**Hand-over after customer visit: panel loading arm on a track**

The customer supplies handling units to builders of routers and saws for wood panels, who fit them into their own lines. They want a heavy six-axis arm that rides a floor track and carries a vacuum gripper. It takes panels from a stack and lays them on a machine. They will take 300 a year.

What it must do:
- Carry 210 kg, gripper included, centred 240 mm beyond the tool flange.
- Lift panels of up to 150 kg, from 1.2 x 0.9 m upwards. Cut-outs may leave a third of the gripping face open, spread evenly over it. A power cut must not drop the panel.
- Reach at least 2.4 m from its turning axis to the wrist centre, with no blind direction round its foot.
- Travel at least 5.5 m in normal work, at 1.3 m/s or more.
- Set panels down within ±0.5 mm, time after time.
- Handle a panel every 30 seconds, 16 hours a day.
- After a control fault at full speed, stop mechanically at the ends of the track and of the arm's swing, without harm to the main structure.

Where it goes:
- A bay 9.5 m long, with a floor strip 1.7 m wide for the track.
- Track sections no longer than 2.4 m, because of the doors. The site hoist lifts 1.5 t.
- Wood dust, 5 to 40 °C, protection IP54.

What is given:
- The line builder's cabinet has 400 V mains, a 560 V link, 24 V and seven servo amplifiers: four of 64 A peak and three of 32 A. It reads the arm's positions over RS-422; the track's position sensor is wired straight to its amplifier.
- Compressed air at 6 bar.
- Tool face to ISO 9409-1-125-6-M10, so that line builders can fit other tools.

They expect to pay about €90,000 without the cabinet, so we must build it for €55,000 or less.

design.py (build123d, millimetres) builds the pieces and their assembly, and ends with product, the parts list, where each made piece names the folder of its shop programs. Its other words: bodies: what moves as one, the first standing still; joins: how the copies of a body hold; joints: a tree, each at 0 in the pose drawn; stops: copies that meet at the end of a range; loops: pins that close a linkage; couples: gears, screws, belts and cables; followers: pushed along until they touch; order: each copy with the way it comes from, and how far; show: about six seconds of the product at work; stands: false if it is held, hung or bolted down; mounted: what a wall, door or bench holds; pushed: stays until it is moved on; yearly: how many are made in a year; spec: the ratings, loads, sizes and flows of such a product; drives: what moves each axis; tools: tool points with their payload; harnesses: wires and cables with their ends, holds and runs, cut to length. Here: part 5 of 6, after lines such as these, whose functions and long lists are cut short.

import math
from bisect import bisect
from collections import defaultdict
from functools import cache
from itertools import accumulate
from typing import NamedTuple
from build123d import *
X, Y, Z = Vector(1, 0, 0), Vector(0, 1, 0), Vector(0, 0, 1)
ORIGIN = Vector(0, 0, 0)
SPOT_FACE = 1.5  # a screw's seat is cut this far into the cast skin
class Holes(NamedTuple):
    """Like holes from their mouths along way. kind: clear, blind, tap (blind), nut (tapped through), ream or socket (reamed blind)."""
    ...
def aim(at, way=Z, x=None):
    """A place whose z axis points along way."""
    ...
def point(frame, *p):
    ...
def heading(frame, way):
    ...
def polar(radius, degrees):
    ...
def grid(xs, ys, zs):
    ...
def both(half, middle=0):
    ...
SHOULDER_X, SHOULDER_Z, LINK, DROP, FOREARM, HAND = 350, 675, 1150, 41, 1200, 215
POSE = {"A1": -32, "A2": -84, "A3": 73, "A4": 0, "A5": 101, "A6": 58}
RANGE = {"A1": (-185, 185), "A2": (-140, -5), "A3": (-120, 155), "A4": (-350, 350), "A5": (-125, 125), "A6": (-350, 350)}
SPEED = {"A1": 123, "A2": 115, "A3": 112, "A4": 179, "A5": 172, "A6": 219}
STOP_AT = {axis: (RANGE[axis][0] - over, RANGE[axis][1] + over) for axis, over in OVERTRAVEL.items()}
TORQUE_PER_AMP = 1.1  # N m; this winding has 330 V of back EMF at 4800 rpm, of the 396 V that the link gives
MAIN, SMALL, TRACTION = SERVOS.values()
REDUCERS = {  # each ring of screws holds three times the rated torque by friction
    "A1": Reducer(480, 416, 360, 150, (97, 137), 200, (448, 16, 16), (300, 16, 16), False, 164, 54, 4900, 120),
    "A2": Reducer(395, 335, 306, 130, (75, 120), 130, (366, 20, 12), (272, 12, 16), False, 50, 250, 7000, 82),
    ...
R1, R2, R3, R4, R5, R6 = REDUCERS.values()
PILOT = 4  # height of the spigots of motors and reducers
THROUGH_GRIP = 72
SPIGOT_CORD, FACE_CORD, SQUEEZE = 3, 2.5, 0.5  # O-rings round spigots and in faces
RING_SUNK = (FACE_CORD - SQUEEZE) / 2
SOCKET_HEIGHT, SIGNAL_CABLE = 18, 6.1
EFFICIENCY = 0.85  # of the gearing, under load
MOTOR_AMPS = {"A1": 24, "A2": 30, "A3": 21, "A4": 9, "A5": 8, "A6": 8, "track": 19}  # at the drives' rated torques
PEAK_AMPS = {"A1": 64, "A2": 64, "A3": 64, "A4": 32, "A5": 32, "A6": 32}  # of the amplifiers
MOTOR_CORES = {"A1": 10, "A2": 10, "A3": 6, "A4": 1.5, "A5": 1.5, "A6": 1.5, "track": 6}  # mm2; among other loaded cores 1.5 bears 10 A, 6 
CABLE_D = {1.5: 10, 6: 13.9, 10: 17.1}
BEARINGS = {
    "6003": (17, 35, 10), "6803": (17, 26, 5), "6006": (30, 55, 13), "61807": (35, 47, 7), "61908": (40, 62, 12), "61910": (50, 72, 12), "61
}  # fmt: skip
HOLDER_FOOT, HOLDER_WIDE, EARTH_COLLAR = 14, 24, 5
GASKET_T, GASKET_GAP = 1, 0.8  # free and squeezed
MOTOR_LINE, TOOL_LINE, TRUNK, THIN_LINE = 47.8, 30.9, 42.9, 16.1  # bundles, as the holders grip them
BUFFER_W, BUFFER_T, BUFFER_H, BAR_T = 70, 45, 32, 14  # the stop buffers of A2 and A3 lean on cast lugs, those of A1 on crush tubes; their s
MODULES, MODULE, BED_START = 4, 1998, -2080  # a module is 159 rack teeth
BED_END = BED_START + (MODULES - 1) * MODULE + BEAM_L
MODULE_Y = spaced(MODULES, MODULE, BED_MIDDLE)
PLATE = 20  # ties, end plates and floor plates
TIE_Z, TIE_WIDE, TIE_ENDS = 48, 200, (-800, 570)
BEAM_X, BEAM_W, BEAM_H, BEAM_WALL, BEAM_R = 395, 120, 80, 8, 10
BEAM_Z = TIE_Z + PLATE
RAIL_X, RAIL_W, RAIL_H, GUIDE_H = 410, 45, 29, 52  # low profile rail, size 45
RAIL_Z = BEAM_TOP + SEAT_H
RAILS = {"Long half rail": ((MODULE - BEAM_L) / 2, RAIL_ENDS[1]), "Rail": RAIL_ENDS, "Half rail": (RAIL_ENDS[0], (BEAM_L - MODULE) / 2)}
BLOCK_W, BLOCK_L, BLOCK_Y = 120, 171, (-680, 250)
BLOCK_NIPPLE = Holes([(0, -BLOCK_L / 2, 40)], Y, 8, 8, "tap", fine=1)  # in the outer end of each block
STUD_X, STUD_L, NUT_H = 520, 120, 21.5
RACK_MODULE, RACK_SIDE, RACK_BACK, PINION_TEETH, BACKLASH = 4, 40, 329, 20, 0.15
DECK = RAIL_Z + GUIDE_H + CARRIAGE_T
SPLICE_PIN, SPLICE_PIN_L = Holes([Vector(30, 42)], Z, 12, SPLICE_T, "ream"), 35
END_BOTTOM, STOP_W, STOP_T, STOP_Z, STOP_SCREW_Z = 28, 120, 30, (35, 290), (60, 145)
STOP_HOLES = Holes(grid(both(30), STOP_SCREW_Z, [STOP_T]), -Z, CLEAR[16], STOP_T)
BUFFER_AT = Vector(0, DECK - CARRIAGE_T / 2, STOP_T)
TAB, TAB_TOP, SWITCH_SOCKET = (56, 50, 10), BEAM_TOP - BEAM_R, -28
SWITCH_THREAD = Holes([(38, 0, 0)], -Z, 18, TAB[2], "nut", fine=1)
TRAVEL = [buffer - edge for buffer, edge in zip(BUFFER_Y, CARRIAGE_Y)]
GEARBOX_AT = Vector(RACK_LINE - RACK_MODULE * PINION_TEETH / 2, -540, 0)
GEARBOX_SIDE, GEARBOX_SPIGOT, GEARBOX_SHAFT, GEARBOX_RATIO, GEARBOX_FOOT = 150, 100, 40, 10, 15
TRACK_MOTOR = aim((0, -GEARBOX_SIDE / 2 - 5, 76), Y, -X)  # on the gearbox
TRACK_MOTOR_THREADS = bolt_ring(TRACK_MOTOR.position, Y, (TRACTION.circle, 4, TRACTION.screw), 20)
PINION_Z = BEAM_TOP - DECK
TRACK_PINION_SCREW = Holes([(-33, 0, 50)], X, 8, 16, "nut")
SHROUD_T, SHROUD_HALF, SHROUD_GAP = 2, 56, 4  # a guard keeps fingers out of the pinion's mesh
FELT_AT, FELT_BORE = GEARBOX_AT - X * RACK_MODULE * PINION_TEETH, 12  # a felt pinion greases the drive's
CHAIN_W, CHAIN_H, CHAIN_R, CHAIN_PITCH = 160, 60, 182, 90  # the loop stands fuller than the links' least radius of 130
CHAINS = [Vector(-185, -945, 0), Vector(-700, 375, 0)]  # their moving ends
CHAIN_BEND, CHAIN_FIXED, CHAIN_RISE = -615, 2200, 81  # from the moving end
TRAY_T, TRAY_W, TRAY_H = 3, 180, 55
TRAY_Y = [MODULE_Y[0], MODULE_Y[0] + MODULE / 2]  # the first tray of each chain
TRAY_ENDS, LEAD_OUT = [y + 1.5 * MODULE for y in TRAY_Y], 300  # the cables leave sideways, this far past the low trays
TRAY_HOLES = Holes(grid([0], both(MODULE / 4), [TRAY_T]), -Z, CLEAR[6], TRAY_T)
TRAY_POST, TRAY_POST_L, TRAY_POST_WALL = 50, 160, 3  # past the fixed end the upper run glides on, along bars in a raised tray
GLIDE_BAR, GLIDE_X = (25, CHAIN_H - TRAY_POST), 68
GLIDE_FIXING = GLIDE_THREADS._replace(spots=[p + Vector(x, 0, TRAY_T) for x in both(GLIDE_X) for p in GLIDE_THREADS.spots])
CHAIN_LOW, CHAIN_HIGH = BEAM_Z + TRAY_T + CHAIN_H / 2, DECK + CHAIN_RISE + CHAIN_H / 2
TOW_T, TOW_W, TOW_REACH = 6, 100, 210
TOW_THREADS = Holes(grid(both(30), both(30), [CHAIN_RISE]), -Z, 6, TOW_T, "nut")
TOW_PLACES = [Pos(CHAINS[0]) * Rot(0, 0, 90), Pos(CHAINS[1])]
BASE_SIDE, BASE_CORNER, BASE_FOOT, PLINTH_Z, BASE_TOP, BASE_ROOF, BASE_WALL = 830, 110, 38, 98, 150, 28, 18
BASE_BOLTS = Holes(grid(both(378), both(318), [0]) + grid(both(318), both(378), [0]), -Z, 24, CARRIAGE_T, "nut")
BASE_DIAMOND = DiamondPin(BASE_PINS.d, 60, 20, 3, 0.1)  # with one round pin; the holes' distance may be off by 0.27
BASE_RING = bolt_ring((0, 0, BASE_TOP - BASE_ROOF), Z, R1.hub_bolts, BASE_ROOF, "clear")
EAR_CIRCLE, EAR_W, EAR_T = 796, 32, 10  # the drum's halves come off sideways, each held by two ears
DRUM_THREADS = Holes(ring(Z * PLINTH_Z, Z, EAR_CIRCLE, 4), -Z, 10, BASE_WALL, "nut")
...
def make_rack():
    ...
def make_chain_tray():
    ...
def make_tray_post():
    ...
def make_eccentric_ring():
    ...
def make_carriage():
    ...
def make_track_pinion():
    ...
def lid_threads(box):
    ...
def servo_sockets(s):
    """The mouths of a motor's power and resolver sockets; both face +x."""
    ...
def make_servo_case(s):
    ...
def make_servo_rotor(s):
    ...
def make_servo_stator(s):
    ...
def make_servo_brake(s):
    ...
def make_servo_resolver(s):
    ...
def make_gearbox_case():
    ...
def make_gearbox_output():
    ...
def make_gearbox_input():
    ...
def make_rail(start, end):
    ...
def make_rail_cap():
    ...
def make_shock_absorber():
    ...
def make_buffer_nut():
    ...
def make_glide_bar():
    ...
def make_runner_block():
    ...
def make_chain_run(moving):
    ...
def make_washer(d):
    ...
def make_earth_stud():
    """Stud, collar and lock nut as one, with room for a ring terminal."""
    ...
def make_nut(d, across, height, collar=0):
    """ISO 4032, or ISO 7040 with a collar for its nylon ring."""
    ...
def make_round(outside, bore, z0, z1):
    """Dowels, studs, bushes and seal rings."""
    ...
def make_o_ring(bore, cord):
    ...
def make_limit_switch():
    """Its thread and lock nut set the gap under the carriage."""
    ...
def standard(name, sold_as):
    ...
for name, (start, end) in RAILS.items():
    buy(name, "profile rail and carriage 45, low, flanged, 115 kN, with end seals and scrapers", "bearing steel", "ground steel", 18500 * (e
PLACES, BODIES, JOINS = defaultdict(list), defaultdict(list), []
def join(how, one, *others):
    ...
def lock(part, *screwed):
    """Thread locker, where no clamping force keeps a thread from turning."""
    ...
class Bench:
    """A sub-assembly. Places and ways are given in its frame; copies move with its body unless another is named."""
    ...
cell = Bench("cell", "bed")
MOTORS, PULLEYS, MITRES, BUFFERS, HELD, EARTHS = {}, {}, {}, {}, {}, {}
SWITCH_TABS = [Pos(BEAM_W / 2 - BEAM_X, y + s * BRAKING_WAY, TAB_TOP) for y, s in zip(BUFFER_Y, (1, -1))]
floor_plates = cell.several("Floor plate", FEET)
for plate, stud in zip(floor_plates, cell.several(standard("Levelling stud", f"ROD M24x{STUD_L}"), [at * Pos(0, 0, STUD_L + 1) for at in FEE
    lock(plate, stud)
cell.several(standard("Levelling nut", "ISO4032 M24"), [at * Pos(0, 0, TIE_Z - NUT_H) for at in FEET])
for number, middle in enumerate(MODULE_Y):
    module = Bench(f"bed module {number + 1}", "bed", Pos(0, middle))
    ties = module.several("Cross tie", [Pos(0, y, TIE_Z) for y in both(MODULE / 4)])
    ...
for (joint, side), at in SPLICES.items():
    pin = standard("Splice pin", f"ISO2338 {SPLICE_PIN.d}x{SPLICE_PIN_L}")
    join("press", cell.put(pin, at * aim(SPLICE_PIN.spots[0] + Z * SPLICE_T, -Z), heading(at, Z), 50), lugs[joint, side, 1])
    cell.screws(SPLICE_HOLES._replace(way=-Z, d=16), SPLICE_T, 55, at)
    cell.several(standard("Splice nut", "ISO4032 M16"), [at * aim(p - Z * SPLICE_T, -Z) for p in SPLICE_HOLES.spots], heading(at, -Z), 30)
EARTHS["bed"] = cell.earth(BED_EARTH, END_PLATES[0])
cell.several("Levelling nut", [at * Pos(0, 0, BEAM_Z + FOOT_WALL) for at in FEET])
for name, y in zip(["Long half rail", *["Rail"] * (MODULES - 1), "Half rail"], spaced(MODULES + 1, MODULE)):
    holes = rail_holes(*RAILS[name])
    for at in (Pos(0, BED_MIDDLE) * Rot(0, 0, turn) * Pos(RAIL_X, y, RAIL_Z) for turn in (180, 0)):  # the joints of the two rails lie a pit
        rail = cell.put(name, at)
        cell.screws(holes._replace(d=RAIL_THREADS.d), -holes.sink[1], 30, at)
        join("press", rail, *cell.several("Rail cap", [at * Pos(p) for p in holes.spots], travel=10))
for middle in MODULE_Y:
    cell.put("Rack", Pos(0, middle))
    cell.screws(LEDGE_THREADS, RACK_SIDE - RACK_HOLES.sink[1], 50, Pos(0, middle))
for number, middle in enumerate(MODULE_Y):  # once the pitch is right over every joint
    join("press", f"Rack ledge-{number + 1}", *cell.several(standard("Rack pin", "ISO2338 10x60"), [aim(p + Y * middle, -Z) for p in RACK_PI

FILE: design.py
for chain, first in zip(CHAINS, TRAY_Y):
    for y in (first, first + MODULE):
        cell.put("Chain tray", Pos(chain.X, y, BEAM_Z))
        cell.screws(TRAY_HOLES._replace(d=6), 0, 16, Pos(chain.X, y, BEAM_Z))
    raised = Bench(f"raised tray {CHAINS.index(chain) + 1}", "bed", Pos(chain.X, first + 2 * MODULE, BEAM_Z + TRAY_POST))
    raised.put("Chain tray")
    raised.several("Glide bar", [Pos(x, 0, TRAY_T) for x in both(GLIDE_X)])
    raised.screws(GLIDE_FIXING, TRAY_T, 12)
    cell.several("Tray post", [raised.frame * Pos(0, p.Y, -TRAY_POST / 2) for p in TRAY_HOLES.spots])
    cell.take(raised)
    cell.screws(TRAY_HOLES._replace(d=6), 0, 70, raised.frame)
    cell.put("Chain lower run", Pos(chain))
    anchorage = Holes(grid(both(50, chain.X), [chain.Y + CHAIN_FIXED], [BEAM_Z]), -Z, 6, 0)
    cell.screws(anchorage, TRAY_T + 5, 16)
    cell.several(standard("Chain nut", "ISO7040 M6"), [aim(p, -Z) for p in anchorage.spots], -Z, 15)

# ---- carriage, end stops and track drive
for y, turn in zip(BLOCK_Y[::-1], (180, 0)):
    places = [Pos(x, y, RAIL_Z) * Rot(0, 0, turn) for x in both(RAIL_X)]
    cell.several("Runner block", places, -Y, y - BED_START + BLOCK_L, "carriage")
    cell.several("Grease nipple", [at * aim(BLOCK_NIPPLE.spots[0], -Y) for at in places], heading(places[0], -Y), 10, "carriage")
cell.put("Carriage", CAR, body="carriage")
cell.screws(BLOCK_HOLES._replace(d=12), -BLOCK_HOLES.sink[1], 35, CAR, "carriage")
STOP_PLATES = [aim((x, y - s * (PLATE + STOP_T), 0), Y * s, X * -s) for y, s in ((BED_START, 1), (BED_END, -1)) for x in both(RAIL_X)]
LIMIT_SWITCHES = [at * Pos(SWITCH_THREAD.spots[0]) * Rot(0, 0, turn) for at, turn in zip(SWITCH_TABS, (0, 180))]
for at in STOP_PLATES:
    cell.put("Stop plate", at, heading(at, -Z))
    cell.washered(STOP_HOLES._replace(way=Z, d=16), STOP_T, 50, at)
    cell.put("End buffer", at * Pos(BUFFER_AT), heading(at, -Z))
    for z, way in ((0, Z), (-STOP_T, -Z)):
        cell.put("Buffer nut", at * aim(BUFFER_AT + Z * z, way), heading(at, way), 110)
for at in LIMIT_SWITCHES:
    cell.put("Limit switch", at, heading(at, Z))
cell.frame, cell.body = CAR, "carriage"
RACK_PHASE = (GEARBOX_AT.Y - MODULE_Y[0]) / (math.pi * RACK_MODULE) % 1 + 0.5
PINION = Rot(0, 0, -360 * RACK_PHASE / PINION_TEETH)
drive = Bench("track drive", "carriage", CAR * Pos(GEARBOX_AT))
drive.step([drive.copy("Gearbox case"), drive.copy("Gearbox output", PINION, "track pinion"), drive.copy("Gearbox input", TRACK_MOTOR, "track motor")])
drive.put("Track pinion", PINION * Pos(0, 0, PINION_Z), -Z, body="track pinion")
drive.drive_screw("Track pinion-1", TRACK_PINION_SCREW, 1, 12, PINION * Pos(0, 0, PINION_Z), "track pinion")
MOTORS["track"] = drive.motor("Track", TRACK_MOTOR, "track motor")
drive.screws(TRACK_MOTOR_THREADS, TRACTION.flange, 30)
cell.put("Eccentric ring", Pos(ECCENTRIC_AT))
cell.take(drive)
cell.washered(GEARBOX_THREADS, GEARBOX_FOOT, 35)
cell.fittings("track")
UNDER_DECK = [X * -230, Y * -700]
FELT = Pos(FELT_AT + Z * PINION_Z)
cell.step([cell.copy("Felt pinion axle", FELT), cell.copy("Felt pinion", FELT * PINION.inverse() * Rot(0, 0, 180 / PINION_TEETH), "felt pinion")], path=[Z * -15, X * -40, Y * -700])
cell.put("Pinion guard", Pos(GEARBOX_AT), path=UNDER_DECK)
cell.screws(SHROUD_FIXING, SHROUD_T, 12, path=[Z * -20, *UNDER_DECK])
EARTHS["deck"] = cell.earth(DECK_EARTH)
cell.holders(DECK_HOLDERS)
cell.put("Deck cover", DECK_COVER_AT)
cell.screws(DECK_COVER_THREADS, DECK_COVER[1], 20, DECK_COVER_AT)
cell.several("Tow arm", TOW_PLACES)
cell.screws(TOW_FIXING, TOW_T, 25)
for chain in CHAINS:
    cell.put("Chain upper run", Pos(chain - Z * DECK))
    cell.screws(TOW_THREADS, 5, 12, Pos(chain))

# ---- A1: the column and the base are bolted to the reducer from below
turret = Bench("base and column", "column", COL)
turret.put("Column")
turret.fittings("A1", "A2", oil="column")
join("press", turret.put("Tube seal", Pos(0, 0, GEAR_ROOF), -Z), "Column-1")
gear = Bench("A1 gear", "column", COL)
gear.reducer("A1", aim(Z * BASE_TOP, -Z), Z, ("column", "carriage", "centre wheel"), (0, 90 + POSE["A1"], 0))
gear.put("Centre wheel", Pos(0, 0, WHEEL_Z), body="centre wheel")
gear.screws(WHEEL_THREADS, WHEEL_T, 40, aim(Z * BASE_TOP, -Z), "centre wheel")
turret.take(gear, -Z)
turret.screws(A1_SCREWS, R1.flange[1] - R1.flange[0], 65)
turret.put("A1 cam", way=-Z)
turret.screws(A1_CAM_SCREWS, TABLE_Z - A1_CAM_Z, 90)
BUFFERS["A2"] = turret.stop_buffers(A2_BUFFERS)
turret.holders(COLUMN_HOLDERS)
turret.frame, turret.body = CAR, "carriage"
turret.o_ring(TUBE_RING, FACE_CORD, Pos(0, 0, BASE_TOP - PILOT + RING_SUNK), -Z)
turret.put("Cable tube", Pos(0, 0, BASE_TOP - PILOT), -Z, 300)
turret.screws(TUBE_HOLES._replace(d=6), 0, 20, Pos(0, 0, BASE_TOP - PILOT))
plinth = Bench("base", "carriage", CAR)
plinth.put("Base")
plinth.holders(BASE_HOLDERS)
EARTHS["base"] = plinth.earth(BASE_EARTH)
for at in CRUSH_TUBES:
    plinth.put("Crush tube", at)
    plinth.screws(CRUSH_THREAD, CRUSH_WALL, 12, at, sunk=BUFFER_H)
BUFFERS["A1"] = plinth.stop_buffers(A1_BUFFERS)
plinth.put("Drag stop", Pos(0, 0, TROUGH_FLOOR) * Rot(0, 0, TROUGH[2]), body="drag stop")
plinth.put("Trough cover")
plinth.screws(TROUGH_THREADS, TROUGH_COVER_T, 30)
lock("Base-1", *plinth.screw_in("Zeroing post", POST_THREAD, travel=30))
turret.take(plinth, -Z, 250)
turret.screws(BASE_RING._replace(d=16), 0, 55)
robot = Bench("robot", "carriage", CAR)  # it is built and wired on a stand that leaves the base open underneath
robot.take(turret)
for turn, way in ((0, X), (180, -X)):
    robot.put("Drum half", Rot(0, 0, turn), way, 400)
robot.screws(DRUM_THREADS, EAR_T - SPOT_FACE, 25)
robot.put("Port gasket", JUNCTION * Pos(0, 0, -GASKET_GAP), -Y)
robot.put("Junction box", JUNCTION, -Y)
robot.screws(JUNCTION_THREADS, BOX_FLOOR + GASKET_GAP, 25, sunk=JUNCTION_BOX[2])
robot.put("Cable entry", JUNCTION * ENTRY_AT, -Y)
robot.screws(ENTRY_THREADS, ENTRY[2], 16, JUNCTION * ENTRY_AT, sunk=JUNCTION_BOX[2])
EARTHS["box"] = robot.earth(BOX_EARTH, JUNCTION)

# ---- A2
link = Bench("link arm", "link arm", LNK)
link.put("Link arm")
EARTHS["link"] = link.earth(LINK_HOLES["earth"])
A2_MOTOR = aim(SHOULDER + Y * A2_SEAT, -Y, -X)
link.reducer("A2", aim(Y * A2_FACE, Y), Y, ("link arm", "column", "A2 motor"), (0, 90 - POSE["A2"], 90 - POSE["A2"]))
link.screws(LINK_HOLES["reducer"], R2.flange[1] - R2.flange[0], 65)
link.holders(LINK_HOLDERS)
join("press", link.put("Core plug", aim(Vector(CORE_HOLE.at) + Y * CORE_HOLE.depth, Y), Y, 20), "Link arm-1")
robot.frame, robot.body = COL, "column"
robot.take(link, -Y, 200)
robot.screws(COLUMN_THREADS["carrier"]._replace(d=16), 0, 55)
MOTORS["A2"] = robot.motor("Main", A2_MOTOR, "A2 motor", 320)
robot.screws(COLUMN_THREADS["A2 motor"], MAIN.flange, 35)

# ---- counterbalance
balancer = Bench("counterbalance", "balancer", BAL)
balancer.put("Cylinder head")
balancer.put("Rod seal", Pos(0, 0, ROD_SEAL[2] + 0.1), -Z)
join("press", balancer.put("Rod bush", Pos(0, 0, ROD_SEAL[2] - BUSH_L), -Z), "Cylinder head-1")
balancer.o_ring(53, FACE_CORD, Pos(0, 0, 191), -Z)
join("press", balancer.put("Rod wiper", Pos(0, 0, ROD_WIPER[2])), "Cylinder head-1")
rod = Bench("piston and rod", "piston rod", ROD)
rod.put("Piston rod")
rod.o_ring(ROD_STEP[0], FACE_CORD, Pos(0, 0, -2.6), -Z)
lock("Piston rod-1", rod.put("Piston", way=-Z))

rod.put("Piston seal", Pos(0, 0, PISTON_SEAL[2] + 0.1), -Z)
balancer.take(rod, -Z, 250)
barrel = Bench("cylinder and yoke", "balancer", BAL)
barrel.put("Cylinder")
barrel.put("Trunnion yoke", travel=250)
balancer.take(barrel, -Z, 400)
balancer.several("Accumulator", [aim(p, -Z) for p in HEAD_PORTS.spots], -Z, 350)
for plug in HEAD_PLUGS:
    balancer.put("Gallery plug", aim(Vector(plug.spots[0]) + plug.way * 3, -plug.way), -plug.way, 20)
balancer.put("Balancer can", way=-Z, travel=420)
balancer.put("Balancer lid", way=-Z)
lock("Trunnion yoke-1", *balancer.screws(LID_HOLES._replace(d=8), 0, 180))  # they only nip the can, and hold the yoke on the cylinder's collar
balancer.put("Balancer hood", way=X)
balancer.screws(HOOD_THREADS, HOOD_T, 8)
balancer.put("Filling valve", Pos(GAUGE_PORTS.spots[0]))
balancer.put("Gauge", Pos(GAUGE_PORTS.spots[1]))
for socket in YOKE_SOCKETS:
    barrel.pivot("Trunnion yoke-1", aim(socket.spots[0] + socket.way * (EYE_W + 2), -socket.way))
EYE = Pos(0, 0, ROD_LINE.length) * aim(Y * -EYE_W / 2, Y, Z)
balancer.body = "piston rod"
balancer.pivot(balancer.put("Rod eye", EYE), EYE)
lock("Piston rod-1", "Rod eye-1")
robot.take(balancer, (-0.8, 0, 0.6), 600)
for at, holes in zip(TRUNNION_PINS, TRUNNION_SCREWS):
    robot.put("Thrust ring", at * Pos(0, 0, LUG_T))
    robot.pivot_pin("Trunnion pin", at, 100)
    robot.screws(holes, PIN_HEAD_T, 20)
robot.put("Hose guard", way=-Y)
robot.screws(GUARD_THREADS, GUARD_T, 16)
swivel = Bench("A1 motor", "column", COL * A1_MOTOR * Rot(0, 0, 90))
IN_MESH = Rot(0, 0, -A1_MOTOR_ANGLE % (360 / WHEEL_TEETH) * WHEEL_TEETH / A1_PINION_TEETH - 90)
MOTORS["A1"] = swivel.motor("Main", Location(), "A1 motor", rotor=IN_MESH)
A1_PINION_AT = IN_MESH * aim(Z * MAIN.reach, -Z)
swivel.put("A1 pinion", A1_PINION_AT, body="A1 motor")
swivel.drive_screw("A1 pinion-1", A1_PINION_SCREW, 1, 10, A1_PINION_AT, "A1 motor")
robot.take(swivel, travel=450)
robot.screws(COLUMN_THREADS["A1 motor"], MAIN.flange, 30)
robot.frame = COL * CONVERTER
robot.put("Converter box")
robot.several("Sealing washer", [Pos(p) for p in CONVERTER_FIXING.spots])
robot.screws(CONVERTER_FIXING._replace(d=8), 1, 20)
lock("Converter box-1", *robot.several("Standoff", [Pos(p) for p in BOARD_THREADS.spots]))
robot.put("Converter board", Pos(*BOARD_AT, BOX_FLOOR + STANDOFF_H))
robot.screws(BOARD_THREADS, STANDOFF_H + BOARD[2], 6)
glands = robot.several("Gland", [aim(p, Y) for p in GLAND_THREADS.spots], Y, 30)
robot.frame, robot.body = LNK, "link arm"
robot.pivot_pin("Rod pin", ROD_PIN_AT, 150)
robot.screws(LINK_HOLES["pin screws"], PIN_HEAD_T, 20)


# ---- wrist
def cartridge(wrist, turning, body, at, longer=0):
    """Fits a cross shaft with its mitre gear in two bearings, with a seal between them; its pulley goes on after the screws. at: the gear's apex."""
    face, frame = MITRE_BACK + longer, wrist.frame * at
    bench = Bench(f"{turning} cartridge", body, frame)
    housing = bench.put("Long cartridge" if longer else "Cartridge", Pos(0, 0, face))
    bench.spigot_ring(CARTRIDGE_NOSE, Pos(0, 0, face + CARTRIDGE_RING), -Z)
    join("press", bench.put("Cross shaft seal", Pos(0, 0, face + CARTRIDGE_L - 19)), housing)
    for z, way in ((MITRE_BACK, -Z), (face + CARTRIDGE_L - BEARINGS["6003"][2], Z)):
        bench.bearing("6003", Pos(0, 0, z), way, housing, turning)
    in_mesh = at * Rot(0, 0, 180 / MITRE_TEETH)
    spindle = Bench(f"{turning} spindle", turning, wrist.frame * in_mesh)
    shaft = spindle.put("Long cross shaft" if longer else "Cross shaft")
    MITRES[turning] = spindle.put("Mitre gear 17", way=-Z)
    spindle.cross_pin(shaft, Location(), MITRE_PIN, MITRE_HUB)
    bench.take(spindle, -Z)
    wrist.take(bench, heading(at, Z))
    wrist.screws(CARTRIDGE_HOLES._replace(d=6), -CARTRIDGE_HOLES.sink[1], 50, at * Pos(0, 0, face), body)
    pulley = "Plain pulley 17" if body == wrist.body else "Flanged pulley 17"
    PULLEYS[turning] = wrist.put(pulley, in_mesh * Pos(0, 0, face + CARTRIDGE_L), heading(at, Z), body=turning)
    wrist.cross_pin(shaft, in_mesh, face + CARTRIDGE_L + PULLEY_PIN, 35, turning)


FORWARD = aim(ORIGIN, X)  # z along the forearm, x to its left
A5_REDUCER = aim(Y * A5_FACE, Y)
swing = Bench("swing", "swing", SWI)
swing.put("Swing housing")
swing.reducer("A5", A5_REDUCER, Y, ("swing", "wrist", "A5 input"), (0, -POSE["A5"], -POSE["A5"]))
swing.screws(SWING_HOLES["case"], R5.flange[1] - R5.flange[0], 45)
roll = Bench("A6 gear", "A6 input", SWI)
roll.reducer("A6", aim(X * A6_FACE, X), X, ("swing", "flange", "A6 input"), (0, POSE["A6"], 0))
MITRES["A6 input"] = roll.put("Right mitre gear 17", FORWARD, -X)
roll.cross_pin("A6 reducer input-1", FORWARD, MITRE_PIN, MITRE_HUB)
swing.take(roll, X)
swing.screws(A6_SCREWS, BRACKET_X - SWING_NOSE, 40)
swing.put("Hose bracket", way=X)
swing.screws(BRACKET_SCREWS, BRACKET_X + BRACKET_T - SWING_NOSE, 50)
swing.holders(SWING_HOLDERS)
swing.fittings("A6", oil="swing")
swing.frame, swing.body = GRI, "flange"
swing.put("Tool flange", way=-Z)
swing.screws(TOOL_FIXING._replace(d=8), -TOOL_FIXING.sink[1], 25)

quill = Bench("gear shafts", "wrist", WRI * FORWARD)
quill.put("Quill housing", Pos(0, 0, WRIST_ROOT + PILOT))
quill.spigot_ring(QUILL_D, Pos(0, 0, WRIST_ROOT + PILOT + QUILL_RING), Z)
join("press", quill.put("Quill seal", Pos(0, 0, WRIST_ROOT + PILOT + 2), -Z), "Quill housing-1")
QUILL_BEARING = quill.bearing("6006", Pos(0, 0, A5_STEP), Z, "Quill housing-1", "A5 shaft")
quill.body = "A5 shaft"
join("press", quill.put("A5 gear shaft", way=-Z), QUILL_BEARING)
MITRES["A5 shaft"] = quill.put("Right mitre gear 30", aim(Z * CROSS_X["A5"], -Z))
quill.put(f"Circlip {GEAR_SEAT_D}", Pos(0, 0, A5_CLIP))
join("press", quill.put("Gear shaft seal", Pos(0, 0, A5_TIP - 4)), "A5 gear shaft-1")
STEADY_RINGS = quill.step([quill.copy(f"Bearing 61807 {part}", Pos(0, 0, A5_STEADY), body) for part, body in (("outer", "A4 shaft"), ("inner", "A5 shaft"))], -Z)
TAIL_BEARING = quill.bearing("6803", Pos(0, 0, A5_TAIL), -Z, "A5 gear shaft-1", "A6 shaft")
quill.body = "A6 shaft"
join("press", quill.put("A6 gear shaft", Pos(0, 0, A5_TAIL), -Z, 320), TAIL_BEARING)
MITRES["A6 shaft"] = quill.put("Right mitre gear 17", Pos(0, 0, CROSS_X["A6"]))
quill.cross_pin("A6 gear shaft-1", Location(), CROSS_X["A6"] + MITRE_PIN, MITRE_HUB)
NOSE_RINGS = quill.step([quill.copy(f"Bearing 6003 {part}", Pos(0, 0, A6_GEAR), body) for part, body in (("outer", "wrist"), ("inner", "A6 shaft"))])
for bearing_ring, seat in zip(STEADY_RINGS[1:] + NOSE_RINGS, ("A5 gear shaft-1", "Wrist body-1", "A6 gear shaft-1")):
    join("press", bearing_ring, seat)

intake = Bench("A5 pulley shaft", "wrist", WRI * A5_REDUCER)
intake.put("Input housing")
for z, way in ((INPUT_Z[0], -Z), (INPUT_Z[1] - BEARINGS["6003"][2], Z)):
    intake.bearing("6003", Pos(0, 0, z), way, "Input housing-1", "A5 input")
intake.body = "A5 input"
intake.put("Pulley shaft", Pos(0, 0, INPUT_Z[0]), -Z)
PULLEYS["A5 input"] = intake.put("Flanged pulley 17", Pos(0, 0, INPUT_Z[1]))
intake.cross_pin("Pulley shaft-1", Location(), INPUT_Z[1] + PULLEY_PIN, 35)

wrist = Bench("wrist", "wrist", WRI)
wrist.put("Wrist body")
BUFFERS["A5"] = wrist.screw_in("Swing buffer", *SWING_BUFFERS)
wrist.take(quill, -X, 200)
for axis, side in SIDES.items():
    cartridge(wrist, f"{axis} cross", "wrist", aim(X * CROSS_X[axis], Y * side), LONGER[axis])
wrist.take(swing, heading(Rot(0, POSE["A5"] - 20, 0), X), 250)
wrist.bearing("61820", aim(Y * SUPPORT_Y, -Y), -Y, "Wrist body-1", "swing")
cartridge(wrist, "A6 idler", "swing", Rot(0, POSE["A5"], 0) * aim(ORIGIN, -Y))
wrist.screws(WRIST_HOLES["carrier"]._replace(d=12), -WRIST_HOLES["carrier"].sink[1], 35)  # the carrier has no spigot: it is tightened where the support bearing has put it
wrist.take(intake, Y)
wrist.screws(INPUT_THREADS, INPUT_FLANGE_T, 16, A5_REDUCER, sunk=PULLEY_L)
wrist.fittings("A4", "A5", oil="wrist")
for axis, side in SIDES.items():
    wrist.belt(f"{axis} belt", aim((CROSS_X[axis], side * (SWING_HALF + LONGER[axis] + CARTRIDGE_L + BELT_LINE), 0), -Y), WRIST_ROLLERS[axis])
    wrist.put("Cover gasket", aim(Y * side * FLANK[axis], Y * side), Y * side)
    wrist.put("Wrist cover", aim(Y * side * (FLANK[axis] + GASKET_GAP), Y * side), Y * side)
    wrist.screws(WRIST_HOLES[f"{axis} cover"], COVER_RIM - SPOT_FACE + GASKET_GAP, 16)
wrist.reducer("A4", aim(X * WRIST_ROOT, X), -X, ("forearm", "wrist", "A4 shaft"))
wrist.screws(WRIST_HOLES["root"], THROUGH_GRIP, 100)
wrist.put("A6 shaft", Pos(X * -FOREARM) * FORWARD, -X, 50, "A6 shaft")
wrist.cross_pin("A6 gear shaft-1", FORWARD, A5_TAIL + HEAD_PIN, 26, "A6 shaft")

# ---- forearm
arm = Bench("forearm", "forearm", ARM)
arm.put("Arm housing")
arm.fittings("A3")
A3_MOTOR = aim(A3_AXIS + Y * HOUSING_LEFT, -Y, -X)
arm.reducer("A3", aim(A3_AXIS + Y * A3_FACE, -Y, -X), -Y, ("forearm", "link arm", "A3 motor"), (0, POSE["A3"], 0), 250)
arm.screws(HOUSING_HOLES["reducer"], R3.flange[1] - R3.flange[0], 55)
BUFFERS["A3"] = arm.stop_buffers(A3_BUFFERS)
arm.holders(HOUSING_HOLDERS)
NOSE = aim(X * HOUSING_NOSE, X)
arm.put("Forearm tube", NOSE, X)
arm.screws(HOUSING_HOLES["tube"], NOSE_FLANGE, 35)
arm.one_by_one()
outer_tube = Bench("A4 tube", "A4 shaft", ARM * FORWARD)
outer_tube.put("A4 shaft")
outer_tube.put(f"Circlip {LONG_SHAFTS['A4'][0]}", Pos(0, 0, A4_CLIP), -Z)
outer_tube.body = "forearm"
join("press", outer_tube.bearing("61910", Pos(0, 0, BULKHEAD[0]), -Z, "Arm housing-1", "A4 shaft", 100), "A4 shaft-1")
arm.take(outer_tube, -X, 1000)
arm.washered(HOUSING_HOLES["bearing"], 0, 16)  # their washers keep the bearing in its seat
hub = Bench("A4 pulley", "A4 shaft", ARM * FORWARD)
PULLEYS["A4 shaft"] = hub.put("A4 tube pulley")
hub.bearing("61908", Pos(0, 0, PULLEY_X["A4"]), -Z, PULLEYS["A4 shaft"], "A5 shaft")
middle_tube = Bench("A5 tube", "A5 shaft", ARM * FORWARD)
middle_tube.put("A5 shaft")
middle_tube.put(f"Circlip {LONG_SHAFTS['A5'][0]}", Pos(0, 0, A5_TUBE_CLIP), -Z)
middle_tube.take(hub, -Z)
PULLEYS["A5 shaft"] = middle_tube.put("A5 tube pulley", way=-Z)
arm.take(middle_tube, -X, 1000)
for axis in PULLEY_X:
    join("press", PULLEYS[f"{axis} shaft"], f"{axis} shaft-1")
arm.take(wrist, X, 1050)
arm.screws(NOSE_HOLES[1]._replace(d=8), 0, 35, NOSE)
arm.one_by_one()
for axis in ("A4", "A5"):  # both endless belts are hung over the tubes' pulleys while the housing is still open behind
    arm.put("Motor belt", aim(X * (PULLEY_X[axis] + PULLEY_W / 2), X, Z * MOTOR_Z[axis]), -X, 80)
for sunk, holes in FIXTURE_PLUGS.items():  # set screws close the belts' room
    lock("Arm housing-1", *arm.set_screws(holes, sunk, 10))
arm.locating_pins("Plate", HOUSING_HOLES["dowels"], PLATE_DIAMOND, "Arm housing-1", 30)
arm.put("Motor plate", way=-X)
arm.screws(HOUSING_HOLES["plate"], MOTOR_PLATE_T, 30)
WRIST_MOTORS = {axis: aim((MOTOR_FACE, 0, z), X) for axis, z in MOTOR_Z.items()}
MOTORS["A6"] = arm.motor("Wrist", WRIST_MOTORS["A6"], "A6 shaft")
for axis in ("A4", "A5"):  # each motor goes into its slack belt at the inner end of its slot, and is drawn out against it
    unit = Bench(f"{axis} motor and pulley", "forearm", ARM * WRIST_MOTORS[axis])
    MOTORS[axis] = unit.motor("Wrist", Location(), f"{axis} motor")
    PULLEYS[f"{axis} motor"] = unit.put(f"{axis} motor pulley", body=f"{axis} motor")
    unit.screws(SHAFT_END_THREAD, MOTOR_PULLEY_WEB, 20, body=f"{axis} motor")
    arm.take(unit, -X)
arm.washered(MOTOR_PLATE_THREADS, SMALL.flange, 25)
arm.put("Hatch gasket", HATCH_AT, Y)
arm.put("Belt hatch", HATCH_AT * Pos(0, 0, GASKET_GAP), Y)
arm.screws(HOUSING_HOLES["hatch"], HATCH_T + GASKET_GAP, 12)
MOTORS["A3"] = arm.motor("Main", A3_MOTOR, "A3 motor")
arm.screws(HOUSING_HOLES["motor"], MAIN.flange, 35)
robot.take(arm, Y, 250)
robot.screws(LINK_HOLES["carrier"]._replace(d=16), 0, 55)
robot.put("Elbow cap", aim(ELBOW + Y * CAP_FACE, -Y), -Y)
robot.screws(LINK_HOLES["cap"], CAP_HOLES.depth, 12)

# ---- gripper
robot.frame, robot.body = GRI, "flange"
join("press", robot.put(standard("Tool pin", "ISO2338 10x20"), Pos(Vector(TOOL_DOWEL.spots[0]) + Z * (TOOL_DOWEL.depth - 20)), -Z), "Tool flange-1")
robot.put("Gripper adapter", way=-Z)
robot.screws(TOOL_THREADS, ADAPTER_T, 30)
gripper = Bench("gripper", "flange", GRI)
gripper.put("Centre plate")
for number, y in enumerate(both(SPAR_Y)):
    spar = Bench(f"spar {number + 1}", "flange", GRI * Pos(0, y, SPAR_TOP))
    spar.put("Spar")
    upper = [Pos(p.X, 0, -SLOT_LIP) for p in PLATE_HOLES.spots if p.Y == y]
    lower = [aim((x + p.X, 0, SLOT_LIP - SPAR_H), -Z) for x in both(BAR_X) for p in SADDLE_HOLES.spots if p.Y == y]
    spar.several("Slot nut", upper + lower, X, SPAR_L)
    gripper.take(spar, -Z)
gripper.washered(PLATE_HOLES._replace(d=8), 0, 25)
gripper.holders(GRIPPER_HOLDERS)
gripper.put("Valve block", Pos(VALVE_X, 0, -ADAPTER_H))
gripper.screws(VALVE_THREADS, 8, 20)
for number, x in enumerate(both(BAR_X)):
    at = Pos(x, 0, BAR_TOP)
    gripper.put("Saddle", at, -Z)
    gripper.screws(SADDLE_HOLES._replace(d=8), -SADDLE_HOLES.sink[1], 20, at)
    bar = Bench(f"suction bar {number + 1}", "flange", GRI * at)
    join("glue", bar.put("Suction bar"), bar.put("Foam face", Pos(0, 0, -BAR_H - FOAM_T), -Z))
    for holes, turn in zip(BAR_END_THREADS, (180, 0)):
        bar.put("Cap gasket", Rot(0, 0, turn), -holes.way)
        bar.put("Bar cap", Rot(0, 0, turn) * Pos(0, GASKET_GAP), -holes.way)
        bar.screws(holes, BAR_CAP_T + GASKET_GAP, 20)
    for y in both(EJECTOR_Y):
        bar.o_ring(EJECTOR_RING, FACE_CORD, Pos(0, y, RING_SUNK), Z)
        bar.put("Ejector", Pos(0, y))
    bar.screws(EJECTOR_THREADS, 8, 20)
    bar.put("Hose fitting", Pos(BLOW_PORT.spots[0]))
    gripper.take(bar, -Z)
    bar_screws = gripper.screws(BAR_THREADS, SADDLE[2], 35, at)
robot.take(gripper, -Z)
robot.screws(ADAPTER_THREADS, CENTRE_PLATE[2], 30)

# ---- the arm's harness is laid, both boxes are closed, and the robot is craned onto the carriage
robot.frame, robot.body = COL * CONVERTER, "column"
robot.put("Converter gasket")
robot.put("Converter lid", Pos(0, 0, GASKET_GAP))
robot.screws(lid_threads(CONVERTER_BOX), LID_T + GASKET_GAP, 16)
panel = Bench("connector panel", "carriage", CAR * JUNCTION * Pos(0, 0, GASKET_GAP))
panel.put("Connector panel")
INLET_AT = {use: Pos(*at, PANEL_FACE) for use, at in INLETS.items()}
SOCKETS = {use: panel.put("Inlet", INLET_AT[use]) for use in ("data", "tool")}
SOCKETS["power"], POWER_PLUG = panel.step([panel.copy(piece, INLET_AT["power"]) for piece in ("Power inlet", "Power plug")])
EARTHS["panel"] = panel.earth(PANEL_EARTH)
join("glue", "Connector panel-1", EARTHS["panel"][0], *panel.screws(INLET_THREADS, 4, 10))  # thread sealant, as these threads go through
robot.frame, robot.body = CAR * JUNCTION, "carriage"
robot.put("Panel gasket")
robot.take(panel)
robot.screws(lid_threads(JUNCTION_BOX), LID_T + GASKET_GAP, 16)
cell.locating_pins("Base", CARRIAGE_PINS, BASE_DIAMOND, "Carriage-1", 75)
cell.take(robot, travel=300)
cell.several(standard("Base bolt", "ISO4017 M24x65"), [Pos(p + Z * BASE_FOOT) for p in BASE_BOLTS.spots], travel=75)
cell.one_by_one()


# ================================================================ wiring
# The controller's cabinet is left out; the cables end at the chains' fixed ends.
# 560 V link, from 400 V mains: seven servo amplifiers, 64 A peak for A1 to A3 and the track, 32 A for A4 to A6; a screened cable runs to each motor.
# 24 V, 8 A, from the amplifiers' brake outputs: seven brakes, on the pair in each motor's cable.
# 24 V, 1 A, fused on the board: the converter, which reads the arm's six resolvers and winding temperatures; the track's go to its amplifier.
# Every screen ends all round: in the shell of a metal plug, in a screen clamp of the heavy-duty connector, or in an EMC gland of the converter's box.
# 24 V, 2 A: valves and vacuum switches of the gripper, and both limit switches. Air at 6 bar: four ejectors, and the blow-off into both bars.
# Bed, carriage, base, junction box, connector panel and link arm each have their own earth wire, and each motor has one in its cable; the fuses are in the cabinet.
# The cabinet's stop button and the limit switches open the link's contactor and drop the brakes.
DATA_NETS = ["+24V", "GND", "TX+", "TX-", "RX+", "RX-"]
MOTOR_PLUGS = {"M23": ("1", "2", "6", "PE", "4", "5"), "M40": ("U", "V", "W", "PE", "+", "-")}  # the standard 5 + PE inserts; that of the M23 is marked 1, 2, PE, 4, 5, 6


def resolver_nets(channel):
    return [f"{winding}{channel}{pole}" for winding in ("EXC", "SIN", "COS") for pole in "+-"] + [f"TEMP{channel}", "GND"]


def end(frame, on, by, at, out, row, **words):
    turned_words = {word: heading(frame, value) if word == "exit" else value for word, value in words.items()}
    return {**({"on": on} if on else {}), "by": by, "at": point(frame, at), "out": heading(frame, out), "row": heading(frame, row), **turned_words}


def hold(frame, at, along, **words):
    return {"at": point(frame, at), "along": heading(frame, along), **words}


def led(frame, *spots):
    return [point(frame, spot) for spot in spots]


def motor_plugs(axis, frame, servo, **words):
    return {
        f"{axis} {use}": end(frame, MOTORS[axis][0], by, at, X, Y, keyed="labelled, and cut to length", **words)
        for use, by, at in zip(("power", "resolver"), (f"{servo.plug} 6", "M17 8"), servo_sockets(servo))
    }


def cable(kind, start, finish, nets, pins, colours, amps, d):
    return {"kind": kind, "d": d, "from": start, "to": finish, "cores": [list(core) for core in zip(nets, *pins, colours, amps)]}


def numbered(first, count):
    return [str(first + k) for k in range(count)]


def signal_cable(start, finish, nets, first=(1, 1)):
    kind = "6x0.25" if nets is VALVE_NETS else {6: "3x2x0.25", 8: "4x2x0.14"}[len(nets)]  # twisted in pairs
    colours = ("white", "brown", "green", "yellow", "grey", "pink", "blue", "red")
    return cable(f"{kind} screened robot cable", start, finish, nets, [numbered(k, len(nets)) for k in first], colours, [0.3] * len(nets), SIGNAL_CABLE)


def motor_pins(axis, at):
    """The contacts of U, V, W, earth, brake + and brake - at one end of a motor's cable. In every plug, earth has the leading contact."""
    number = list(MOTOR_CORES).index(axis)
    if at == "cabinet":
        return numbered(6 * number + 1, 6)
    if at == "power":  # modules a to f have three power contacts, and signal contacts from 11 on; PE1 to PE8 are the terminals of the frame's earth rail
        return [f"PE{number + 1}" if pin == "PE" else "abcdef"[number] + pin for pin in ("1", "2", "3", "PE", "11", "12")]
    return MOTOR_PLUGS[SMALL.plug if axis in MOTOR_Z else MAIN.plug]


def motor_cable(axis, start, finish):
    size, amps = MOTOR_CORES[axis], [MOTOR_AMPS[axis]] * 3 + [0, 1, 1]
    colours = ("brown", "black", "grey", "green-yellow", "red 0.5 mm2", "blue 0.5 mm2")
    nets = [f"{axis} U", f"{axis} V", f"{axis} W", "PE", f"{axis} brake+", f"{axis} brake-"]
    return cable(f"4x{size}+2x0.5 screened robot cable", start, finish, nets, [motor_pins(axis, at) for at in (start, finish)], colours, amps, CABLE_D[size])


def inlet(use, inside):
    frame, words = panel.frame * INLET_AT[use], {"amps": 40 if use == "power" else 10, "keyed": "coding pins"}
    if inside:
        back = SCREEN_CLAMP if use == "power" else INSERT_BACK
        return end(frame, "Connector panel-1", "heavy-duty", Z * back, -Z, X, drawn=SOCKETS[use], fitted_in_place=True, **words)
    if use == "power":
        return end(frame, SOCKETS[use], "heavy-duty", Z * (INLET_H + PLUG_H), Z, X, drawn=POWER_PLUG, after="@robot", **words)
    return end(frame, SOCKETS[use], "heavy-duty", Z * INLET_H, Z, X, after="@robot", **words)


def earth_ring(name, out):
    stud, frame = EARTHS[name]
    return end(frame, stud, "ring M8", Z * EARTH_COLLAR, out, Z)

def chain_harness(name, number, bundle, lead_out, ends, holds, runs, cables, **words):
    """Cables from the cabinet, under the bed and through an energy chain, tied to the bar of each end bracket."""
    chain, tray_end = CHAINS[number - 1], TRAY_ENDS[number - 1]
    at, lift, lying = Pos(chain), 14 + bundle / 2 - CHAIN_H / 2, bundle / 2 + 2
    return {
        "name": name,
        "after": f"Chain upper run-{number}",
        "ends": {"cabinet": end(Location(), None, "open", (TIE_ENDS[0] - 80, tray_end + LEAD_OUT, lying), X, Y, pitch=1), **ends},
        "holds": {
            "fixed": hold(at, (0, CHAIN_FIXED + 53, CHAIN_LOW + lift), -Y, tie=f"Chain lower run-{number}"),
            "towed": hold(at, (0, 53, CHAIN_HIGH + lift), -Y, tie=f"Chain upper run-{number}"),
            **holds,
        },
        "runs": [
            {"via": [*lead_out, Vector(chain.X, tray_end + 30, BEAM_Z + TRAY_T + lying), "fixed"], "cover": "ties"},
            {"via": ["fixed", 4000, "towed"], "chain": True},
            *runs,
        ],
        "cables": cables,
        **words,
    }


def lead(name, kind, start, finish, length, way=(), **words):
    return {"name": name, "ends": {"a": start, "b": finish}, "runs": [["a", length, *way, "b"]], "cables": [{"kind": kind, "from": "a", "to": "b", **words}]}


def gripper_hose(name, start, finish, length, way):
    """It is fitted on the bench, before the gripper goes on."""
    return {**lead(name, "PU hose 8x6 blue", start, finish, length, led(GRI, *way), d=8, colour="blue"), "after": bar_screws[-1]}


def ejector_hose(number, x, y):
    """From a side or the outer end of the valve block to the ejector in the corner x, y."""
    port, out, length, way = EJECTOR_HOSES[x]
    port, out, *way = (Vector(u, v * y, w) for u, v, w in (port, out, *way))
    start = end(GRI, "Valve block-1", "fitting", port, out, Z)
    finish = end(GRI, f"Ejector-{number}", "fitting", (x * (BAR_X - EJECTOR[0] / 2), y * EJECTOR_Y, BAR_TOP + 60), X * -x, Y)
    return gripper_hose(f"Ejector hose {number}", start, finish, length, way)


def in_conduit(bore, *via):
    return {"via": list(via), "cover": f"conduit {bore}"}


DRIVE_LINE = 45  # the bundle in the inner chain
AIR = {"kind": "PU hose 10x7", "d": 10}
EARTH_WIRE = "6 mm2 flex green-yellow"
VALVE_NETS = ["+24V tool", "0V tool", "suck 1", "suck 2", "blow", "vacuum good"]
BOX = COL * CONVERTER
A4_LOOP = [(-150, -690, 100), (50, -780, 0), (340, -720, -80), (540, -440, -70), (480, -150, -10)]  # it bows out sideways, with slack for a turn round the forearm
A6_COIL = [(*polar(175, -100 - 55 * k), 2 - 7 * k) for k in range(10)]  # loose turns round the adapter take up the flange's range
PORT_Z = 16 - ADAPTER_H  # the gripper turns under the conduit, so its own hoses leave the valve block level and stay low
EJECTOR_HOSES = {  # to the far bar and the near one: port, way out, length, and where the hose is led
    -1: ((VALVE_X, 50, PORT_Z), Y, 840, [(250, 160, -82), (150, 250, -130)]),
    1: ((VALVE_X + VALVE[0] / 2, 25, PORT_Z), X, 325, [(355, 110, -90), (355, 220, -135)]),
}
A1_COIL = [(*polar(r, a), z) for r, a, z in ((285, -25, 30), (265, 25, 24), (240, 75, 24), (205, 120, 30), (140, 160, 55), (60, 180, 95))]  # a loose turn in the base shares A1's range with the twist above it
ARM_HARNESS = {
    "name": "Arm",
    "after": "@gripper",
    "ends": {
        **{use: inlet(use, True) for use in INLETS},
        **{f"J{k}": {"board": "Converter board-1", "ref": f"J{k}", "fitted_in_place": True, "keyed": "each lies behind its own gland"} for k in range(1, 8)},
        **motor_plugs("A1", swivel.frame, MAIN, exit=-Z),
        **motor_plugs("A2", COL * A2_MOTOR, MAIN),
        **motor_plugs("A3", ARM * A3_MOTOR, MAIN, exit=Z),
        **{name: plug for axis, at in WRIST_MOTORS.items() for name, plug in motor_plugs(axis, ARM * at, SMALL, exit=Z).items()},
        "earth": earth_ring("link", -Y),
        "base earth": earth_ring("base", X),
        "air": end(GRI, "Valve block-1", "fitting", (VALVE_X + 25, 50, 31 - ADAPTER_H), Y, X),
        "valves": end(GRI, "Valve block-1", "M12 8", (VALVE_X - 25, 50, 31 - ADAPTER_H), Y, X),
    },
    "holds": {
        **{label: held for label, held in HELD.items() if label not in DECK_HOLDERS},
        # The tails are drawn out through the entry plate and wired to the panel in the open. As it goes on they slide back, and the foot clamp is latched from below.
        **{f"{use} entry": hold(CAR * JUNCTION * ENTRY_AT, (x, 0, ENTRY[2] / 2), -Z, by="Cable entry-1", after="@connector panel") for use, (x, _) in ENTRY_SEALS.items()},
        "foot": {**HELD["foot"], "after": "@connector panel"},
        **{f"gland {k + 1}": hold(BOX, spot + Y * 7, Y, by=gland) for k, (spot, gland) in enumerate(zip(GLAND_THREADS.spots, glands))},
        "window": hold(COL, (60, -20, 410), -Y),
        "rear": hold(ARM, (-70, 135, 172), -X),
    },
    "runs": [
        ["power", 42.5, "power entry"],
        {"via": ["power entry", 295, *led(CAR, (-45, -385, 54), (40, -325, 45)), "foot"], "cover": "ties"},
        ["power entry", 230, *led(CAR, (-90, -340, 55)), "base earth"],
        ["data", 79, "data entry", 235, *led(CAR, (60, -320, 45)), "foot"],
        ["tool", 77, "tool entry", 380, *led(CAR, (-120, -375, 50), (20, -330, 45)), "foot"],
        {"via": ["foot", 1640, *led(CAR, *A1_COIL, (-10, 0, 180), (0, 0, 400)), "top"], "cover": "sleeve"},
        ["top", 375, *led(COL, (0, 110, 790)), "A1 power"],
        ["top", 330, *led(COL, (-25, 100, 740)), "A1 resolver"],
        ["top", 575, *led(COL, (5, 100, 780), (40, 285, 700)), "A2 power"],
        ["top", 520, *led(COL, (10, 50, 725), (50, 290, 735)), "A2 resolver"],
        *(["top", 425 + 10 * k, *led(COL, (-5, 45, 722)), *led(BOX, (x, 160, -25)), f"gland {k + 1}", 62, f"J{k + 1}"] for k, x in enumerate(CHANNEL_X)),
        {"via": ["top", 720, *led(COL, (25, 80, 790), (55, 160, 680), (60, 150, 500)), "window"], "cover": "ties"},
        {"via": ["window", 315, *led(COL, (40, -190, 412)), "motors"], "cover": "ties"},
        ["window", 275, *led(COL, (90, -160, 410)), "tool hose"],
        in_conduit(36, "motors", 750, *led(COL, (330, -300, 440), (440, -338, 620)), "motors low", 390, "motors middle", 421, "motors high"),
        ["motors low", 125, "earth"],
        in_conduit(36, "motors high", 810, *led(ARM, (20, -325, 40), (270, -270, 130)), "motors arm", 345, *led(ARM, (308, 90, 171)), "motors rear"),
        {"via": ["motors rear", 162, "rear"], "cover": "ties"},
        ["rear", 295, "A3 power"],
        ["rear", 260, "A3 resolver"],
        *(["rear", length, f"{axis} {use}"] for axis, length in (("A4", 305), ("A6", 360), ("A5", 460)) for use in ("power", "resolver")),
        in_conduit(23, "tool hose", 770, *led(COL, (390, -250, 420), (510, -312, 620)), "tool low", 810, "tool high", 765, *led(ARM, (160, -280, 60)), "tool arm"),
        in_conduit(23, "tool arm", 1920, *led(GRI, *A4_LOOP), "swing"),
        {"via": ["swing", 1700, *led(GRI, *A6_COIL), "hand"], "cover": "ties"},
        ["hand", 355, *led(GRI, (220, 160, -59)), "air"],
        ["hand", 275, *led(GRI, (185, 150, -59)), "valves"],
    ],
    "cables": [
        *(motor_cable(axis, "power", f"{axis} power") for axis in REDUCERS),
        *(signal_cable(f"J{k}", f"A{k} resolver", resolver_nets(k)) for k in range(1, 7)),
        signal_cable("J7", "data", DATA_NETS),
        signal_cable("tool", "valves", VALVE_NETS),
        {**AIR, "from": "tool", "to": "air"},
    ],
    "wires": [["PE", "power.PE7", "earth.1", EARTH_WIRE], ["PE", "power.PE8", "base earth.1", EARTH_WIRE]],
}
HARNESSES = [
    ARM_HARNESS,
    chain_harness(
        "Drive supply", 1, DRIVE_LINE, ["beam", 1005],
        {"power": inlet("power", False), "data": inlet("data", False), "earth": earth_ring("deck", X), **motor_plugs("track", drive.frame * TRACK_MOTOR, TRACTION)},
        {"beam": hold(Location(), (-BEAM_X, TRAY_ENDS[0] + LEAD_OUT, BEAM_Z - DRIVE_LINE / 2 - 3), X)},
        [
            {"via": ["cabinet", 487, "beam"], "cover": "braid"},  # sleeved where they lie on the open floor
            {"via": ["towed", 325, "power"], "cover": "braid"}, ["towed", 415, "data"], ["towed", 405, "earth"],
            ["towed", 355, *led(CAR, (-85, -790, 110)), "track power"], ["towed", 430, *led(CAR, (-90, -790, 50)), "track resolver"],
        ],
        [
            *(motor_cable(axis, "cabinet", "power") for axis in REDUCERS),
            motor_cable("track", "cabinet", "track power"),
            signal_cable("cabinet", "data", DATA_NETS, (43, 1)),
            signal_cable("cabinet", "track resolver", [f"track {net}" for net in resolver_nets("")], (49, 1)),
        ],
        wires=[["PE", "cabinet.57", "earth.1", "10 mm2 flex green-yellow"], ["PE", "cabinet.58", "power.PE7", EARTH_WIRE]],
    ),
    chain_harness(
        "Tool supply", 2, THIN_LINE, ["cabinet", 672],
        {"tool": inlet("tool", False)},
        {label: HELD[label] for label in DECK_HOLDERS},
        [["towed", 700, *led(CAR, (-585, 540, 85), (-470, 420, 50)), "deck 1", 325, "deck 2", 325, "deck 3", 495, *led(CAR, (-320, -720, 40)), "tool"]],
        [signal_cable("cabinet", "tool", VALVE_NETS), {**AIR, "from": "cabinet", "to": "tool"}],
    ),
    *(
        lead(f"Limit switch {k + 1}", "4x0.34 cable", end(at, f"Limit switch-{k + 1}", "M12 4", Z * SWITCH_SOCKET, -Z, X), end(at, None, "open", (0, -180, 5 - TAB_TOP), Y, X), 220, d=4.7, amps=0.1)
        for k, at in enumerate(LIMIT_SWITCHES)
    ),
    *(
        {
            "name": f"{name.capitalize()} earth",
            "after": after,
            "ends": {"rail": end(panel.frame * INLET_AT["power"], SOCKETS["power"], "ferrule", EARTH_RAIL + X * side * 45, Y, X), "earth": earth_ring(name, X * -side)},
            "runs": [["rail", length, "earth"]],
            "wires": [["PE", "rail.1", "earth.1", EARTH_WIRE]],
        }
        for name, side, length, after in (("box", -1, 190, "@gripper"), ("panel", 1, 95, EARTHS["panel"][0]))
    ),
    {
        "name": "Bed earth",
        "ends": {"earth": earth_ring("bed", -Y), "cabinet": end(EARTHS["bed"][1], None, "open", (140, -124, 20), -X, Z)},
        "runs": [["earth", 205, "cabinet"]],
        "wires": [["PE", "cabinet.1", "earth.1", "16 mm2 flex green-yellow"]],
    },
    *(
        gripper_hose(
            f"Blow-off hose {k + 1}",
            end(GRI, "Valve block-1", "fitting", (VALVE_X + 12 * x, -50, 31 - ADAPTER_H), -Y, X),
            end(GRI, f"Hose fitting-{k + 1}", "fitting", Vector(BLOW_PORT.spots[0]) + Vector(x * BAR_X, 0, BAR_TOP + FITTING_H), Z, X),
            570 - 265 * x, [(VALVE_X + 60 * x, -160, -65), (x * (BAR_X - 60), -185, -110)],
        )
        for k, x in enumerate((-1, 1))
    ),
    *(ejector_hose(k + 1, x, y) for k, (x, y, _) in enumerate(grid((-1, 1), (-1, 1), [0]))),
]  # fmt: skip

# ================================================================ how it moves
def hinge(moves, on, frame, at, axis, name=None):
    joint = {"name": name or moves, "type": "hinge", "on": on, "moves": moves, "at": point(frame, at), "axis": heading(frame, axis)}
    return {**joint, "range": [end - POSE[name] for end in STOP_AT.get(name, RANGE[name])]} if name in RANGE else joint


def geared(follows, drive, ratio, *between, **words):
    return {"follows": follows, "drive": drive, "ratio": ratio, "between": list(between), **words}


def reduced(follows, axis, sign=-1):
    return geared(follows, axis, sign * REDUCERS[axis].ratio, f"{axis} reducer input-1", f"{axis} reducer {'case' if axis in ('A1', 'A2', 'A5') else 'carrier'}-1", unit=True)


def mitred(follows, drive):
    return geared(follows, drive, -1, MITRES[follows], MITRES[drive])


def belted(follows, drive, belt):
    return {"follows": follows, "drive": drive, "between": [PULLEYS[follows], PULLEYS[drive]], "belt": belt}


JOINTS = [
    {"name": "track", "type": "slide", "on": "bed", "moves": "carriage", "at": [RAIL_X, 0, RAIL_Z + RAIL_H], "axis": Y, "range": TRAVEL},
    hinge("column", "carriage", COL, Z * TABLE_Z, Z, "A1"),
    hinge("link arm", "column", LNK, ORIGIN, Y, "A2"),
    hinge("forearm", "link arm", ARM, A3_AXIS + Y * HOUSING_RIGHT, Y, "A3"),
    hinge("wrist", "forearm", WRI, X * WRIST_ROOT, X, "A4"),
    hinge("swing", "wrist", WRI, ORIGIN, Y, "A5"),
    hinge("flange", "swing", SWI, X * A6_FACE, X, "A6"),
    hinge("balancer", "column", COL, TRUNNION, Y),
    {**hinge("drag stop", "carriage", CAR, Z * TROUGH_FLOOR, Z), "range": both(DRAG_WAY)},
    {"name": "piston rod", "type": "slide", "on": "balancer", "moves": "piston rod", "at": BAL.position, "axis": heading(BAL, Z), "range": [-10, 230]},
    hinge("track pinion", "carriage", CAR, GEARBOX_AT, Z),
    hinge("track motor", "carriage", CAR, GEARBOX_AT + TRACK_MOTOR.position, Y),
    hinge("felt pinion", "carriage", CAR, FELT.position, Z),
    hinge("centre wheel", "column", COL, Z * WHEEL_Z, Z),
    hinge("A1 motor", "column", COL, A1_MOTOR.position, Z),
    hinge("A2 motor", "column", COL, A2_MOTOR.position, Y),
    hinge("A3 motor", "forearm", ARM, A3_MOTOR.position, Y),
    hinge("A4 shaft", "forearm", ARM, X * BULKHEAD[0], -X),
    hinge("A4 motor", "forearm", ARM, WRIST_MOTORS["A4"].position, -X),
    hinge("A5 input", "wrist", WRI, Y * A5_FACE, Y),
    hinge("A5 cross", "wrist", WRI, (CROSS_X["A5"], MITRE_BACK, 0), Y),
    hinge("A5 shaft", "wrist", WRI, X * (CROSS_X["A5"] - MITRE_BACK), -X),
    hinge("A5 motor", "forearm", ARM, WRIST_MOTORS["A5"].position, -X),
    hinge("A6 input", "swing", SWI, X * MITRE_BACK, X),
    hinge("A6 idler", "swing", SWI, Y * -MITRE_BACK, -Y),
    hinge("A6 cross", "wrist", WRI, (CROSS_X["A6"], -MITRE_BACK, 0), -Y),
    hinge("A6 shaft", "wrist", WRI, X * A6_GEAR, X),
]
COUPLES = [  # A4 also turns the drives of A5 and A6, and A5 that of A6, which the controller makes up for; each train has only its own ratio here
    geared("track pinion", "track", -360 / (math.pi * RACK_MODULE * PINION_TEETH), "Track pinion-1", "Rack-1"),
    geared("track motor", "track pinion", GEARBOX_RATIO, "Gearbox input-1", "Gearbox output-1", unit=True),
    geared("felt pinion", "track pinion", -1, "Felt pinion-1", "Track pinion-1"),
    reduced("centre wheel", "A1"),
    geared("A1 motor", "centre wheel", -WHEEL_TEETH / A1_PINION_TEETH, "A1 pinion-1", "Centre wheel-1"),
    reduced("A2 motor", "A2"),
    reduced("A3 motor", "A3"),
    reduced("A4 shaft", "A4"),
    belted("A4 motor", "A4 shaft", "Motor belt-1"),
    reduced("A5 input", "A5", 1),
    belted("A5 cross", "A5 input", "A5 belt-1"),
    mitred("A5 shaft", "A5 cross"),
    belted("A5 motor", "A5 shaft", "Motor belt-2"),
    reduced("A6 input", "A6", 1),
    mitred("A6 idler", "A6 input"),
    belted("A6 cross", "A6 idler", "A6 belt-1"),
    mitred("A6 shaft", "A6 cross"),
]
STOPS = [  # A4 and A6 have only the controller's limits
    *({"joint": "track", "at": at, "between": ["Carriage-1", f"End buffer-{k}"]} for at, k in zip(TRAVEL, (1, 3))),
    *({"joint": "drag stop", "at": at, "between": ["Drag stop-1", buffer]} for at, buffer in zip(both(DRAG_WAY), BUFFERS["A1"])),
    *(
        {"joint": axis, "at": at - POSE[axis], "between": [cam, buffer]}
        for axis, cam in (("A1", "Drag stop-1"), ("A2", "Link arm-1"), ("A3", "Link arm-1"), ("A5", "Swing housing-1"))
        for at, buffer in zip(STOP_AT[axis], BUFFERS[axis])
    ),
]
# Rated torques are the reducers'. A peak is what the reducer bears, or what amplifier, motor and gearing give if that is less.
# Top speed with the rated load is a duty of seconds, at up to the motors' standstill current.
GEARING = {axis: r.ratio * (WHEEL_TEETH / A1_PINION_TEETH if axis == "A1" else 1) for axis, r in REDUCERS.items()}

PEAKS = {axis: round(min(2.5 * r.torque, PEAK_AMPS[axis] * TORQUE_PER_AMP * GEARING[axis] * EFFICIENCY)) for axis, r in REDUCERS.items()}
DRIVES = [
    {"joint": "track", "by": MOTORS["track"], "rated": 5000, "peak": 12500, "speed": 1500, "brake": True},
    *(
        {"joint": axis, "by": MOTORS[axis], "rated": r.torque, "peak": PEAKS[axis], "speed": SPEED[axis], "brake": True, **({"with": "A4"} if axis in SIDES else {})}
        for axis, r in REDUCERS.items()
    ),
]


def level(track, swivel, shoulder, elbow, seconds):
    """A move that keeps the gripper level and square to the track."""
    return {"move": {"track": track, "A1": swivel, "A2": shoulder, "A3": elbow, "A4": 0, "A5": -shoulder - elbow, "A6": swivel}, "seconds": seconds}


SHOW = [
    level(0, -58, 28, 16, 1.5),
    level(0, -58, 5, 5, 0.7),
    {"move": {"track": 700, "A1": 32, "A2": -10, "A3": 10, "A4": 45, "A5": -70, "A6": 32}, "seconds": 1.3},
    level(1400, 128, 5, 0, 1.3),
    level(1400, 128, 30, -8, 0.8),
    level(0, 0, 0, 0, 1.8),
]


def copies(name, piece):
    return [place * piece for place in PLACES[name]]


if __name__ == "__main__":
    assembly = Compound(children=[
        *copies("Floor plate", make_floor_plate()),  # Floor plate
        *copies("Levelling stud", make_round(24, 0, -STUD_L, 0)),  # Levelling stud
        *copies("Levelling nut", make_nut(24, 36, NUT_H)),  # Levelling nut
        *copies("Cross tie", make_cross_tie()),  # Cross tie
        *copies("Beam", make_beam()),  # Beam
        *copies("Foot", make_foot()),  # Foot
        *copies("Rail seat", make_rail_seat()),  # Rail seat
        *copies("Rack ledge", make_rack_ledge()),  # Rack ledge
        *copies("Splice lug", make_splice_lug()),  # Splice lug
        *copies("Mating splice lug", make_mating_splice_lug()),  # Mating splice lug
        *copies("End plate", make_end_plate()),  # End plate
        *copies("Switch tab", make_switch_tab()),  # Switch tab
        *copies("Splice pin", make_round(SPLICE_PIN.d, 0, 0, SPLICE_PIN_L)),  # Splice pin
        *copies("Splice nut", make_nut(16, 24, 14.8)),  # Splice nut
        *copies("Earth stud", make_earth_stud()),  # Earth stud
        *copies("Long half rail", make_rail(*RAILS["Long half rail"])),  # Long half rail
        *copies("Half rail", make_rail(*RAILS["Half rail"])),  # Half rail
        *copies("Rail", make_rail(*RAILS["Rail"])),  # Rail
        *copies("Rail cap", make_rail_cap()),  # Rail cap
        *copies("Rack", make_rack()),  # Rack
        *copies("Rack pin", make_round(10, 0, 0, 60)),  # Rack pin
        *copies("Chain tray", make_chain_tray()),  # Chain tray
        *copies("Glide bar", make_glide_bar()),  # Glide bar
        *copies("Tray post", make_tray_post()),  # Tray post
        *copies("Chain lower run", make_chain_run(False)),  # Chain lower run
        *copies("Chain nut", make_nut(6, 10, 5.2, 1.8)),  # Chain nut
        *copies("Runner block", make_runner_block()),  # Runner block
        *copies("Carriage", make_carriage()),  # Carriage
        *copies("Stop plate", make_stop_plate()),  # Stop plate
        *copies("Washer M16", make_washer(16)),  # Washer M16
        *copies("End buffer", make_shock_absorber()),  # End buffer
        *copies("Buffer nut", make_buffer_nut()),  # Buffer nut
        *copies("Limit switch", make_limit_switch()),  # Limit switch
        *copies("Gearbox case", make_gearbox_case()),  # Gearbox case
        *copies("Gearbox output", make_gearbox_output()),  # Gearbox output
        *copies("Gearbox input", make_gearbox_input()),  # Gearbox input
        *copies("Track pinion", make_track_pinion()),  # Track pinion
        *copies("Track motor case", make_servo_case(TRACTION)),  # Track motor case
        *copies("Track motor rotor", make_servo_rotor(TRACTION)),  # Track motor rotor
        *copies("Track motor stator", make_servo_stator(TRACTION)),  # Track motor stator
        *copies("Track motor brake", make_servo_brake(TRACTION)),  # Track motor brake
        *copies("Track motor resolver", make_servo_resolver(TRACTION)),  # Track motor resolver
        *copies("O-ring 116x2.5", make_o_ring(116, 2.5)),  # O-ring 116x2.5
        *copies("Eccentric ring", make_eccentric_ring()),  # Eccentric ring
        *copies("Washer M10", make_washer(10)),  # Washer M10
